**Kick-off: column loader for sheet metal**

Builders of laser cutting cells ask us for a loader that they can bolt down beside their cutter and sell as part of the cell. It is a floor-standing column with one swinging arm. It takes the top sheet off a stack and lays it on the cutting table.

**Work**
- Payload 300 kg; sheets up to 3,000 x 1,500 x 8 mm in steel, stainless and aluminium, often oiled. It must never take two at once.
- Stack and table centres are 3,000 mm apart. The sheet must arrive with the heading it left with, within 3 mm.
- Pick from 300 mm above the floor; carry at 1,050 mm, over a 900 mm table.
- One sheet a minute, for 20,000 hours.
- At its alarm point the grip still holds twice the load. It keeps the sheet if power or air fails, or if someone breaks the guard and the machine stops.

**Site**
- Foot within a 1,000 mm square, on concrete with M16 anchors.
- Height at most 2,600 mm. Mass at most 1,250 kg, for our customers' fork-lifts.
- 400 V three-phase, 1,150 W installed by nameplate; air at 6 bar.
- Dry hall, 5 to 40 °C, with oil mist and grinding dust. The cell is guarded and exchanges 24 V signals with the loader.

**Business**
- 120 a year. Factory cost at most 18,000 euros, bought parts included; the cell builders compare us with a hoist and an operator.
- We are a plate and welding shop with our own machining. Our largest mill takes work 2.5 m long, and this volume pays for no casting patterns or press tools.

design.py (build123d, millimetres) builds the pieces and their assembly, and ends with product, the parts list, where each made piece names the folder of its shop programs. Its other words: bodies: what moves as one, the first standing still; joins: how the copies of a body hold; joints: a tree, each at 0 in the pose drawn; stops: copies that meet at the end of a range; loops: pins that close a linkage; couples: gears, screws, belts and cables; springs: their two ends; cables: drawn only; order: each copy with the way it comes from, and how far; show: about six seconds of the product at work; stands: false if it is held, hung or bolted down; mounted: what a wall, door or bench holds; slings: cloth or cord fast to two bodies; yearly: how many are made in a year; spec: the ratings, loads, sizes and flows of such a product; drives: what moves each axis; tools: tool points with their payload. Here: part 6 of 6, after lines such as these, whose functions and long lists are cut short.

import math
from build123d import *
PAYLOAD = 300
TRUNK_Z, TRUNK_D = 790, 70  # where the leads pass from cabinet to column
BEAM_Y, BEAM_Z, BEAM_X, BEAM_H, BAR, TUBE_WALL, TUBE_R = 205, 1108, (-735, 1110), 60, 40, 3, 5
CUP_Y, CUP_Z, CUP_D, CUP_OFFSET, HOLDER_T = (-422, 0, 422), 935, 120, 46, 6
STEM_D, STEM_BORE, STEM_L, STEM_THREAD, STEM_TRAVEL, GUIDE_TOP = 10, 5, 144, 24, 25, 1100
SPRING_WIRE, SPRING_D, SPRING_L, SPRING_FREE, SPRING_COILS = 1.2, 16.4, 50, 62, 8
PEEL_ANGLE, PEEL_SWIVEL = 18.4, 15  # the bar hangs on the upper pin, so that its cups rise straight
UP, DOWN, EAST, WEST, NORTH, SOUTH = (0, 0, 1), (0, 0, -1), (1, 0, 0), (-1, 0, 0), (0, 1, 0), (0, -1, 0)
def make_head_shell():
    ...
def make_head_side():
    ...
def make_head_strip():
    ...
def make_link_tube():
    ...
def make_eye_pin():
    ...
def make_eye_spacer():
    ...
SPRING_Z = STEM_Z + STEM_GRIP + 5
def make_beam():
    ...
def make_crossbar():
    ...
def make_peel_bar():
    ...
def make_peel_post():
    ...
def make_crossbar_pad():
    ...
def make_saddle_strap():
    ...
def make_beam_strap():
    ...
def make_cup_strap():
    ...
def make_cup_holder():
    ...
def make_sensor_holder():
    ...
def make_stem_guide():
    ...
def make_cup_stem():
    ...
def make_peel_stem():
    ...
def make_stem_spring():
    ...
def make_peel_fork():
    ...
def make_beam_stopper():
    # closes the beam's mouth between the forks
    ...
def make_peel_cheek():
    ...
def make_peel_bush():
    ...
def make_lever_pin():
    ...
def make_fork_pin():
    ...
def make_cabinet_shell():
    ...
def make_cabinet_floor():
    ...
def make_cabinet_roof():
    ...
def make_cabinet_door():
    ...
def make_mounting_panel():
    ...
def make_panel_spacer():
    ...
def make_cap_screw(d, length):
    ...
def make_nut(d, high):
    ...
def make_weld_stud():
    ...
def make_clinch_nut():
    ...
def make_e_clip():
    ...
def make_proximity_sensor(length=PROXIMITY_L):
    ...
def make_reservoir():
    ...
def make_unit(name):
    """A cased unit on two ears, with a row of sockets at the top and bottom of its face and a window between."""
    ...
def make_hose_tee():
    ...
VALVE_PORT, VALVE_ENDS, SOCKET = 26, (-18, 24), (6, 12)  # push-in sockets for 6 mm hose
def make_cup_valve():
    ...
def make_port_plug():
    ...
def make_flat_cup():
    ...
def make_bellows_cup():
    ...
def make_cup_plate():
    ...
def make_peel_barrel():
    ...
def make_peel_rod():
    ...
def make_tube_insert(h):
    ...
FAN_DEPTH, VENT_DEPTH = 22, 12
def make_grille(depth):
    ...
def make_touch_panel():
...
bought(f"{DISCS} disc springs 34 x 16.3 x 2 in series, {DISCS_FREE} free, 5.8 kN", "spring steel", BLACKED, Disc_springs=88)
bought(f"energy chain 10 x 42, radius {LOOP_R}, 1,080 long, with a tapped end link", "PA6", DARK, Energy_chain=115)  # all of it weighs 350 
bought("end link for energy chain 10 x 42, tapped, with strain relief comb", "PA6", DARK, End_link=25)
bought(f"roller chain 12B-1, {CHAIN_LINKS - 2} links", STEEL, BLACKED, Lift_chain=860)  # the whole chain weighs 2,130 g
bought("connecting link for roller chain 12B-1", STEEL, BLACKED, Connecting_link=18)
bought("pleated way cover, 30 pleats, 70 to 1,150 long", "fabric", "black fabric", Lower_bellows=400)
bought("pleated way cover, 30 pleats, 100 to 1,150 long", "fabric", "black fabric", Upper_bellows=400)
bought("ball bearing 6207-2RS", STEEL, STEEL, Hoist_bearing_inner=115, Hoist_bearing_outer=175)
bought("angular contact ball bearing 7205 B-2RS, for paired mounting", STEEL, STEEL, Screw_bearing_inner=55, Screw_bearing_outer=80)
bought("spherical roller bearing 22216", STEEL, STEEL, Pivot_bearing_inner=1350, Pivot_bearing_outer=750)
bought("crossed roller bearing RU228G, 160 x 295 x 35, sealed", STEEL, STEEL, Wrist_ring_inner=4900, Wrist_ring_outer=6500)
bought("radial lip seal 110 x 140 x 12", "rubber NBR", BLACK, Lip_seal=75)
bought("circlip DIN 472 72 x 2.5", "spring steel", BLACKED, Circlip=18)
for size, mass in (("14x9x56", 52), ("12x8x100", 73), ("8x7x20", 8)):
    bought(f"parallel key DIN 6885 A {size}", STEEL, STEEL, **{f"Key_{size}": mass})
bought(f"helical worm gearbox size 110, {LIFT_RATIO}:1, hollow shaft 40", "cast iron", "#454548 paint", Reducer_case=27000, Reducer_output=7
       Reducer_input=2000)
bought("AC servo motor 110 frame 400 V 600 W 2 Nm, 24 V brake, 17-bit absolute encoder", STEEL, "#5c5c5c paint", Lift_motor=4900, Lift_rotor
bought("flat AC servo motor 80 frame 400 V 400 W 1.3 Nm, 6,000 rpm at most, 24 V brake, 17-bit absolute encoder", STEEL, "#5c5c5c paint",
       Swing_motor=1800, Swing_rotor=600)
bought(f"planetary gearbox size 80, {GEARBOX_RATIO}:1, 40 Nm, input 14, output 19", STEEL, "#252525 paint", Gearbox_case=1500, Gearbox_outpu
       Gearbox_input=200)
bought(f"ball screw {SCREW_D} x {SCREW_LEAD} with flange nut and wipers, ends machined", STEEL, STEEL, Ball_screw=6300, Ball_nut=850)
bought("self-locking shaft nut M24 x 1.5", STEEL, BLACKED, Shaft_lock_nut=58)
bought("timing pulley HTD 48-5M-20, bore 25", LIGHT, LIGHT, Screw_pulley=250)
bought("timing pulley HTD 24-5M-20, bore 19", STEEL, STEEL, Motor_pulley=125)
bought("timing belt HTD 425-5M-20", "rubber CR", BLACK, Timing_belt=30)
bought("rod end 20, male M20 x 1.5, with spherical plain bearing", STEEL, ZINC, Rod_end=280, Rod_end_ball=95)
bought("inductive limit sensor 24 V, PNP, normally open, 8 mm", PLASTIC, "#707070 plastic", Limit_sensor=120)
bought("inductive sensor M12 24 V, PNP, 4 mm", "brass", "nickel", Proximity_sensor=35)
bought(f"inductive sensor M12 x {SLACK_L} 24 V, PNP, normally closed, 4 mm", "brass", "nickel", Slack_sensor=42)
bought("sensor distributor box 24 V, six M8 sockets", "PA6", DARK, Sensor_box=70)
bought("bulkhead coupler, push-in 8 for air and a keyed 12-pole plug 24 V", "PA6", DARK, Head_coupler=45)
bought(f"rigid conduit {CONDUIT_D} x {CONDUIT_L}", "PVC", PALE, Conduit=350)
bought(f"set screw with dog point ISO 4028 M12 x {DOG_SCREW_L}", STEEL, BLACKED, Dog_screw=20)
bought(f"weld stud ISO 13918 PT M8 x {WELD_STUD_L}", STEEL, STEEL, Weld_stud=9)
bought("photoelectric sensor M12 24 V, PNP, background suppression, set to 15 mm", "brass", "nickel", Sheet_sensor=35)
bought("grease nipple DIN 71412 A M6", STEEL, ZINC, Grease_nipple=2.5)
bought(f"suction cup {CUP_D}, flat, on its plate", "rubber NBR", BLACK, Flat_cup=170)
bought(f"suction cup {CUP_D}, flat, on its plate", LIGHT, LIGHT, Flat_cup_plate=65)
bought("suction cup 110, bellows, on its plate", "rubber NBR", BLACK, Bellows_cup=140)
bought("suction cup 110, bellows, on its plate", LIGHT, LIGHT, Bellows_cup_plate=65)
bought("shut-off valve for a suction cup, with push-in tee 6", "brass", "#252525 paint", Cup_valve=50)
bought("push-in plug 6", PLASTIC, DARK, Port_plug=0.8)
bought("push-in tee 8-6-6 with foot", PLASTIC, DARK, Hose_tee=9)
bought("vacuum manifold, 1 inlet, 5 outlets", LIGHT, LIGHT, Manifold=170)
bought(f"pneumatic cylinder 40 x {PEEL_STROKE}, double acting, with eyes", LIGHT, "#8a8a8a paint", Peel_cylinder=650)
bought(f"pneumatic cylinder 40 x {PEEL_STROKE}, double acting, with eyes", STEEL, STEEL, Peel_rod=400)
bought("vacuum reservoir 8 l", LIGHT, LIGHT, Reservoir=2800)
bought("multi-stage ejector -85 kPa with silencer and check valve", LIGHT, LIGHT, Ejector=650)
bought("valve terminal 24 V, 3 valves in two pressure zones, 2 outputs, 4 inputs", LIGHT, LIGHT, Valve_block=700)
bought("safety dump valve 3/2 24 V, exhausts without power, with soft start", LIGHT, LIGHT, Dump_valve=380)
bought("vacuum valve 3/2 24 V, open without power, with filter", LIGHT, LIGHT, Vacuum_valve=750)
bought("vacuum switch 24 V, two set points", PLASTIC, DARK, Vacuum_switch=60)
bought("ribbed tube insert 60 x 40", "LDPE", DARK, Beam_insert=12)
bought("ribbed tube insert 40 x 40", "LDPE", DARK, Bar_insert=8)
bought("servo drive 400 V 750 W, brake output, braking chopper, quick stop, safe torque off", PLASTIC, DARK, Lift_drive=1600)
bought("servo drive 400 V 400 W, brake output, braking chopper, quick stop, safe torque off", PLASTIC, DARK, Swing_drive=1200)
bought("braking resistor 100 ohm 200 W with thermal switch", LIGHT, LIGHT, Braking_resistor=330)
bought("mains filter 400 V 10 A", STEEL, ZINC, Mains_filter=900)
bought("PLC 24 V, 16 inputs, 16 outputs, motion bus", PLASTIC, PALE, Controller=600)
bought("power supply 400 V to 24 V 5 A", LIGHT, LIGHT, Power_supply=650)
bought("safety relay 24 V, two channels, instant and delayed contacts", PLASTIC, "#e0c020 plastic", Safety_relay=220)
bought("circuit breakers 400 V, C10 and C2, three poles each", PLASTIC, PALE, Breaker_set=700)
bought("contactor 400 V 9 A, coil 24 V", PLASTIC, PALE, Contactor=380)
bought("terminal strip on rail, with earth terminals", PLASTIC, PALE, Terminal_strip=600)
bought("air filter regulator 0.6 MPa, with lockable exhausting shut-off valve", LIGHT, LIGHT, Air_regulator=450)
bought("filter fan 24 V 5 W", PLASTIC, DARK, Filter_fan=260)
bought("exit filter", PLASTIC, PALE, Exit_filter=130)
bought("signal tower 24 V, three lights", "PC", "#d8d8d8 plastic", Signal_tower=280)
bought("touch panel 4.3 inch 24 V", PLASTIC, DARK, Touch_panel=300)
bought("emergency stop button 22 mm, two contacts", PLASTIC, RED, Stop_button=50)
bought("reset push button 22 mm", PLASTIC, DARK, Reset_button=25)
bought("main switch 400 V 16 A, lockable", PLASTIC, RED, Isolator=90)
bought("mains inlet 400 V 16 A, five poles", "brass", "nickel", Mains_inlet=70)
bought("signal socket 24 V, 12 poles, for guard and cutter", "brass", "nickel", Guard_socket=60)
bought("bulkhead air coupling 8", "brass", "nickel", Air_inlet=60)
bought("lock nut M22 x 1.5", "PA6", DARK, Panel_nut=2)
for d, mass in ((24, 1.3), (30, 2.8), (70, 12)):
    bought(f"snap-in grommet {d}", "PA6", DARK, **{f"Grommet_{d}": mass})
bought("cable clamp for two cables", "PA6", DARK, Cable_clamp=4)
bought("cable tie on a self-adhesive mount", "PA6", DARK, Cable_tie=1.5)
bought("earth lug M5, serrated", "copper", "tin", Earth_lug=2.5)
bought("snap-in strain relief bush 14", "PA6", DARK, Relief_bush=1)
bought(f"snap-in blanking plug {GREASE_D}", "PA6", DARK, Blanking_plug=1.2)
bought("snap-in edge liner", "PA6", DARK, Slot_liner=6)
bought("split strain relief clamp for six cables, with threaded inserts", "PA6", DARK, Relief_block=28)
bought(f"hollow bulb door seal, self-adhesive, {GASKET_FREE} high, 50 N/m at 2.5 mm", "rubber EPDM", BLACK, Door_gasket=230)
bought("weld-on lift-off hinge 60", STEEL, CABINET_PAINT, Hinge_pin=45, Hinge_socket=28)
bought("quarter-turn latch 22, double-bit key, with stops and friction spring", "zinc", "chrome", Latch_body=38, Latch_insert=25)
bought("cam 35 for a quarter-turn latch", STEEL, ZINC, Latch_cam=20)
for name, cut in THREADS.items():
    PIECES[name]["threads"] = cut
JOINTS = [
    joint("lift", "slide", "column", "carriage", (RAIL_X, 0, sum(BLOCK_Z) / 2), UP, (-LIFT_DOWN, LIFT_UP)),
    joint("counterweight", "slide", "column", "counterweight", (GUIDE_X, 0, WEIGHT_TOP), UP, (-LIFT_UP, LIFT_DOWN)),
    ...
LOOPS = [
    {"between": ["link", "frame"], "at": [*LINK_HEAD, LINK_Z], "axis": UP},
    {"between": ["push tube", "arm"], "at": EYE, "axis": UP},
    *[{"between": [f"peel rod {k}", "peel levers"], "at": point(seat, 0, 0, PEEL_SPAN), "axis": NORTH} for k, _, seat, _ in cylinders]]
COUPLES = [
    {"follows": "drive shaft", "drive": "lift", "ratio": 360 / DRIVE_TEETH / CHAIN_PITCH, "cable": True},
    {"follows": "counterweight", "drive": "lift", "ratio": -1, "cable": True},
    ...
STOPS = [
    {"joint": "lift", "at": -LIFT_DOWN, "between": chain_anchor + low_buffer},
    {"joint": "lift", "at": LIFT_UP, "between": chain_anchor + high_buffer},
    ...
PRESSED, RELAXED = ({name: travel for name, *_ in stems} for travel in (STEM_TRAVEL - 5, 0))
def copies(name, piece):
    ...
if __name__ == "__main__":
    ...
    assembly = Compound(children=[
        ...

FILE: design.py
        *copies("Beam", make_beam()),  # Beam
        *copies("Peel fork", make_peel_fork()),  # Peel fork
        *copies("Beam stopper", make_beam_stopper()),  # Beam stopper
        *copies("Peel bush", make_peel_bush()),  # Peel bush
        *copies("Beam insert", make_tube_insert(BEAM_H)),  # Beam insert
        *copies("Saddle strap", make_saddle_strap()),  # Saddle strap
        *copies("Cap screw M8x16", make_cap_screw(8, 16)),  # Cap screw M8x16
        *copies("Crossbar", make_crossbar()),  # Crossbar
        *copies("Crossbar pad", make_crossbar_pad()),  # Crossbar pad
        *copies("Bar insert", make_tube_insert(BAR)),  # Bar insert
        *copies("Hose tee", make_hose_tee()),  # Hose tee
        *copies("Cap screw M3x8", make_cap_screw(3, 8)),  # Cap screw M3x8
        *copies("Cup holder", make_cup_holder()),  # Cup holder
        *copies("Cup strap", make_cup_strap()),  # Cup strap
        *copies("Cap screw M6x10", make_cap_screw(6, 10)),  # Cap screw M6x10
        *copies("Stem guide", make_stem_guide()),  # Stem guide
        *copies("Cup stem", make_cup_stem()),  # Cup stem
        *copies("Thin nut M10x1", make_nut(10, 5)),  # Thin nut M10x1
        *copies("Flat cup", make_flat_cup()),  # Flat cup
        *copies("Flat cup plate", make_cup_plate()),  # Flat cup plate
        *copies("Stem spring", make_stem_spring()),  # Stem spring
        *copies("Cup valve", make_cup_valve()),  # Cup valve
        *copies("Port plug", make_port_plug()),  # Port plug
        *copies("Beam strap", make_beam_strap()),  # Beam strap
        *copies("Sensor holder", make_sensor_holder()),  # Sensor holder
        *copies("Sheet sensor", make_proximity_sensor()),  # Sheet sensor
        *copies("Peel bar", make_peel_bar()),  # Peel bar
        *copies("Peel post", make_peel_post()),  # Peel post
        *copies("Peel stem", make_peel_stem()),  # Peel stem
        *copies("Bellows cup", make_bellows_cup()),  # Bellows cup
        *copies("Bellows cup plate", make_cup_plate()),  # Bellows cup plate
        *copies("Peel cheek", make_peel_cheek()),  # Peel cheek
        *copies("Lever pin", make_lever_pin()),  # Lever pin
        *copies("E-clip", make_e_clip()),  # E-clip
        *copies("Peel cylinder", make_peel_barrel()),  # Peel cylinder
        *copies("Peel rod", make_peel_rod()),  # Peel rod
        *copies("Fork pin", make_fork_pin()),  # Fork pin
        *copies("Cap screw M10x40", make_cap_screw(10, 40)),  # Cap screw M10x40
        *copies("Link tube", make_link_tube()),  # Link tube
        *copies("Eye spacer", make_eye_spacer()),  # Eye spacer
        *copies("Eye pin", make_eye_pin()),  # Eye pin
        *copies("Reservoir", make_reservoir()),  # Reservoir
        *copies("Ejector", make_unit("Ejector")),  # Ejector
        *copies("Valve block", make_unit("Valve block")),  # Valve block
        *copies("Vacuum valve", make_unit("Vacuum valve")),  # Vacuum valve
        *copies("Vacuum switch", make_unit("Vacuum switch")),  # Vacuum switch
        *copies("Dump valve", make_unit("Dump valve")),  # Dump valve
        *copies("Head shell", make_head_shell()),  # Head shell
        *copies("Head side", make_head_side()),  # Head side
        *copies("Head strip", make_head_strip()),  # Head strip
        *copies("Cabinet shell", make_cabinet_shell()),  # Cabinet shell
        *copies("Cabinet floor", make_cabinet_floor()),  # Cabinet floor
        *copies("Cabinet roof", make_cabinet_roof()),  # Cabinet roof
        *copies("Hinge pin", make_hinge_pin()),  # Hinge pin
        *copies("Earth stud", make_earth_stud()),  # Earth stud
        *copies("Earth lug", make_earth_lug()),  # Earth lug
        *copies("Nut M5", make_nut(5, 4.7)),  # Nut M5
        *copies("Filter fan", make_grille(FAN_DEPTH)),  # Filter fan
        *copies("Cap screw M4x10", make_cap_screw(4, 10)),  # Cap screw M4x10
        *copies("Exit filter", make_grille(VENT_DEPTH)),  # Exit filter
        *copies("Weld stud", make_weld_stud()),  # Weld stud
        *copies("Cap screw M8x10", make_cap_screw(8, 10)),  # Cap screw M8x10
        *copies("Nut M8", make_nut(8, 6.8)),  # Nut M8
        *copies("Panel spacer", make_panel_spacer()),  # Panel spacer
        *copies("Mounting panel", make_mounting_panel()),  # Mounting panel
        *copies("Clinch nut M4", make_clinch_nut()),  # Clinch nut M4
        *copies("Lift drive", make_unit("Lift drive")),  # Lift drive
        *copies("Swing drive", make_unit("Swing drive")),  # Swing drive
        *copies("Braking resistor", make_unit("Braking resistor")),  # Braking resistor
        *copies("Mains filter", make_unit("Mains filter")),  # Mains filter
        *copies("Controller", make_unit("Controller")),  # Controller
        *copies("Power supply", make_unit("Power supply")),  # Power supply
        *copies("Safety relay", make_unit("Safety relay")),  # Safety relay
        *copies("Breaker set", make_unit("Breaker set")),  # Breaker set
        *copies("Contactor", make_unit("Contactor")),  # Contactor
        *copies("Terminal strip", make_unit("Terminal strip")),  # Terminal strip
        *copies("Air regulator", make_unit("Air regulator")),  # Air regulator
        *copies("Cable tie", make_cable_tie()),  # Cable tie
        *copies("Grommet 70", make_grommet(TRUNK_D, TRUNK_L)),  # Grommet 70
        *copies("Signal tower", make_signal_tower()),  # Signal tower
        *copies("Panel nut", make_panel_nut()),  # Panel nut
        *copies("Reset button", make_reset_button()),  # Reset button
        *copies("Mains inlet", make_mains_inlet()),  # Mains inlet
        *copies("Air inlet", make_air_inlet()),  # Air inlet
        *copies("Guard socket", make_guard_socket()),  # Guard socket
        *copies("Cabinet door", make_cabinet_door()),  # Cabinet door
        *copies("Hinge socket", make_hinge_socket()),  # Hinge socket
        *copies("Door gasket", make_door_gasket()),  # Door gasket
        *copies("Touch panel", make_touch_panel()),  # Touch panel
        *copies("Stop button", make_stop_button()),  # Stop button
        *copies("Isolator", make_isolator()),  # Isolator
        *copies("Latch body", make_latch_body()),  # Latch body
        *copies("Latch insert", make_latch_insert()),  # Latch insert
        *copies("Latch cam", make_latch_cam()),  # Latch cam
    ])

product = {
    "name": "Swing-arm servo sheet loader, 300 kg",
    "yearly": 120,
    "pieces": PIECES,

    "bodies": BODIES,
    "joins": JOINS,
    "joints": JOINTS,
    "loops": LOOPS,
    "couples": COUPLES,
    "stops": STOPS,
    "drives": [
        # 1.91 Nm x 300 at 66 % on a sprocket of 52 mm radius; 3,000 rpm. Weight and payload ask 6,300 N, friction and speeding up 750 N more
        {"joint": "lift", "by": ["Lift motor-1", "Lift rotor-1"], "rated": 7300, "peak": 15000, "speed": 54, "brake": True},
        # 1.27 Nm x 4 x 2 on a lead of 20 mm at 82 %; the drive is limited to twice that, for the belt. 5,900 rpm on the longest lever.
        # The lever runs from 194 to 502 mm, and the torque from 510 to 1,300 Nm (670 at full speed); the least is given
        {"joint": "swing", "by": ["Swing motor-1", "Swing rotor-1"], "rated": 510, "peak": 1000, "speed": 28, "brake": True},
        # both cylinders together, of which one is named: 2 x 630 N at 0.6 MPa on a lever of 67 mm
        {"joint": "peel", "by": cylinders[0][3], "rated": 80, "peak": 80, "speed": 40}],
    "tools": [{"on": "Saddle base-1", "at": [*WRIST[:2], CUP_Z], "payload_kg": PAYLOAD}],
    "springs": [{"copy": spring, "from": ["frame", point(seat, 0, 0, SPRING_Z + SPRING_L)], "to": [name, point(seat, 0, 0, SPRING_Z)]}
                for name, seat, *_, spring in stems],
    "slings": [["Lower bellows-1", "column", "carriage"], ["Upper bellows-1", "column", "carriage"]],
    # Supply: 400 V three-phase, 10 A, from the mains inlet through the main switch, the breakers and the filter. Two contactors in series
    #   feed the lift drive (1.9 A rated, 5.7 A peak) and the swing drive (1.3 A, 3.9 A).
    #   Panel, cabinet, door and carriage each have an earth wire and a stud; the column is bonded by the cabinet's four screws on bare metal; each
    #   motor by the earth core of its cable. The swing motor's 400 V cable lies on the carriage; arm and frame carry 24 V only.
    # 24 V, 5 A from the power supply, by way of the terminal strip: controller 0.5 A, touch panel 0.3 A, safety relay and contactors 0.5 A,
    #   brakes 0.7 A and 0.5 A, valves 0.8 A, tower, fan and sensors 0.6 A.
    # Lift motor and brake: lift drive, cable of 8 mm (4 x 1 + 2 x 0.5); its encoder: lift drive, 6 mm. Swing motor and brake: swing drive, 7 mm
    #   (4 x 0.75 + 2 x 0.34); its encoder: 6 mm. Each drive has its own braking resistor; a loaded swing stop returns 200 J, at 550 W at most.
    #   Controller to drives and touch panel: bus leads of 5 mm. All six leads to the carriage are chain grade, and lie in the energy chain.
    # Lift limit sensors: controller inputs, leads of 4 mm to the terminal strip. Swing home and limit sensors and the two slack-chain sensors:
    #   sensor box, 5 mm, terminal strip, controller; a limit stops that way of travel, a slack or broken chain stops the lift.
    #   Valve block: controller, 7 mm, by way of the head coupler; vacuum valve, vacuum switch, sheet sensor and dump valve plug into it.
    #   Tower and fan: controller outputs.
    # Stop button, reset button and the cell's light curtain (guard socket): safety relay, two channels, stop category 1. At once it orders both drives
    #   to a quick stop (0.4 s and 6 degrees in mid swing) and, by two cores of its own in the head's lead, drops the dump valve, which vents the
    #   peel cylinders. After 1 s it takes the torque off and drops both contactors; the brakes close at rest, and the vacuum stays on.
    #   The cutter's ready signal: guard socket, terminal strip, controller.
    # Air, 0.6 MPa: inlet, lockable shut-off and regulator, valve block, ejector; and valve block, dump valve, the block's second zone, peel cylinders.
    #   Vacuum: ejector, reservoir, vacuum valve, manifold, tees, cup valves, cups.
    "cables": CABLES,
    "order": robot.steps,
    "show": [
        {"move": {"lift": -600}, "seconds": 1.2},
        {"move": PRESSED, "seconds": 0.3},
        {"move": {**RELAXED, "peel": PEEL_ANGLE, "peel swivel": 0.8 - PEEL_SWIVEL}, "seconds": 0.5},
        {"move": {"lift": 100, "peel": 0, "peel swivel": 0}, "seconds": 1.2},
        {"move": {"swing": -80}, "seconds": 1.6},
        {"move": {"lift": -200}, "seconds": 0.7},
        {"move": {"lift": 0, "swing": 0}, "seconds": 1.6}],
    "spec": {"grams": 1000000, "volts": 400, "watts": 1150, "loads": [{"on": "Saddle base-1", "newtons": 9.81 * PAYLOAD, "way": DOWN}],
             "flows": [{"of": "air", "bar": 0.85, "in": point(stems[0][1], 0, 0, CUP_Z + 18),
                        "out": point(stems[0][1], 0, VALVE_ENDS[1] - 2, GUIDE_TOP + 5 + VALVE_PORT), "bore": 3}]},
    "stands": False,
    "mounted": ["Base plate-1"]}
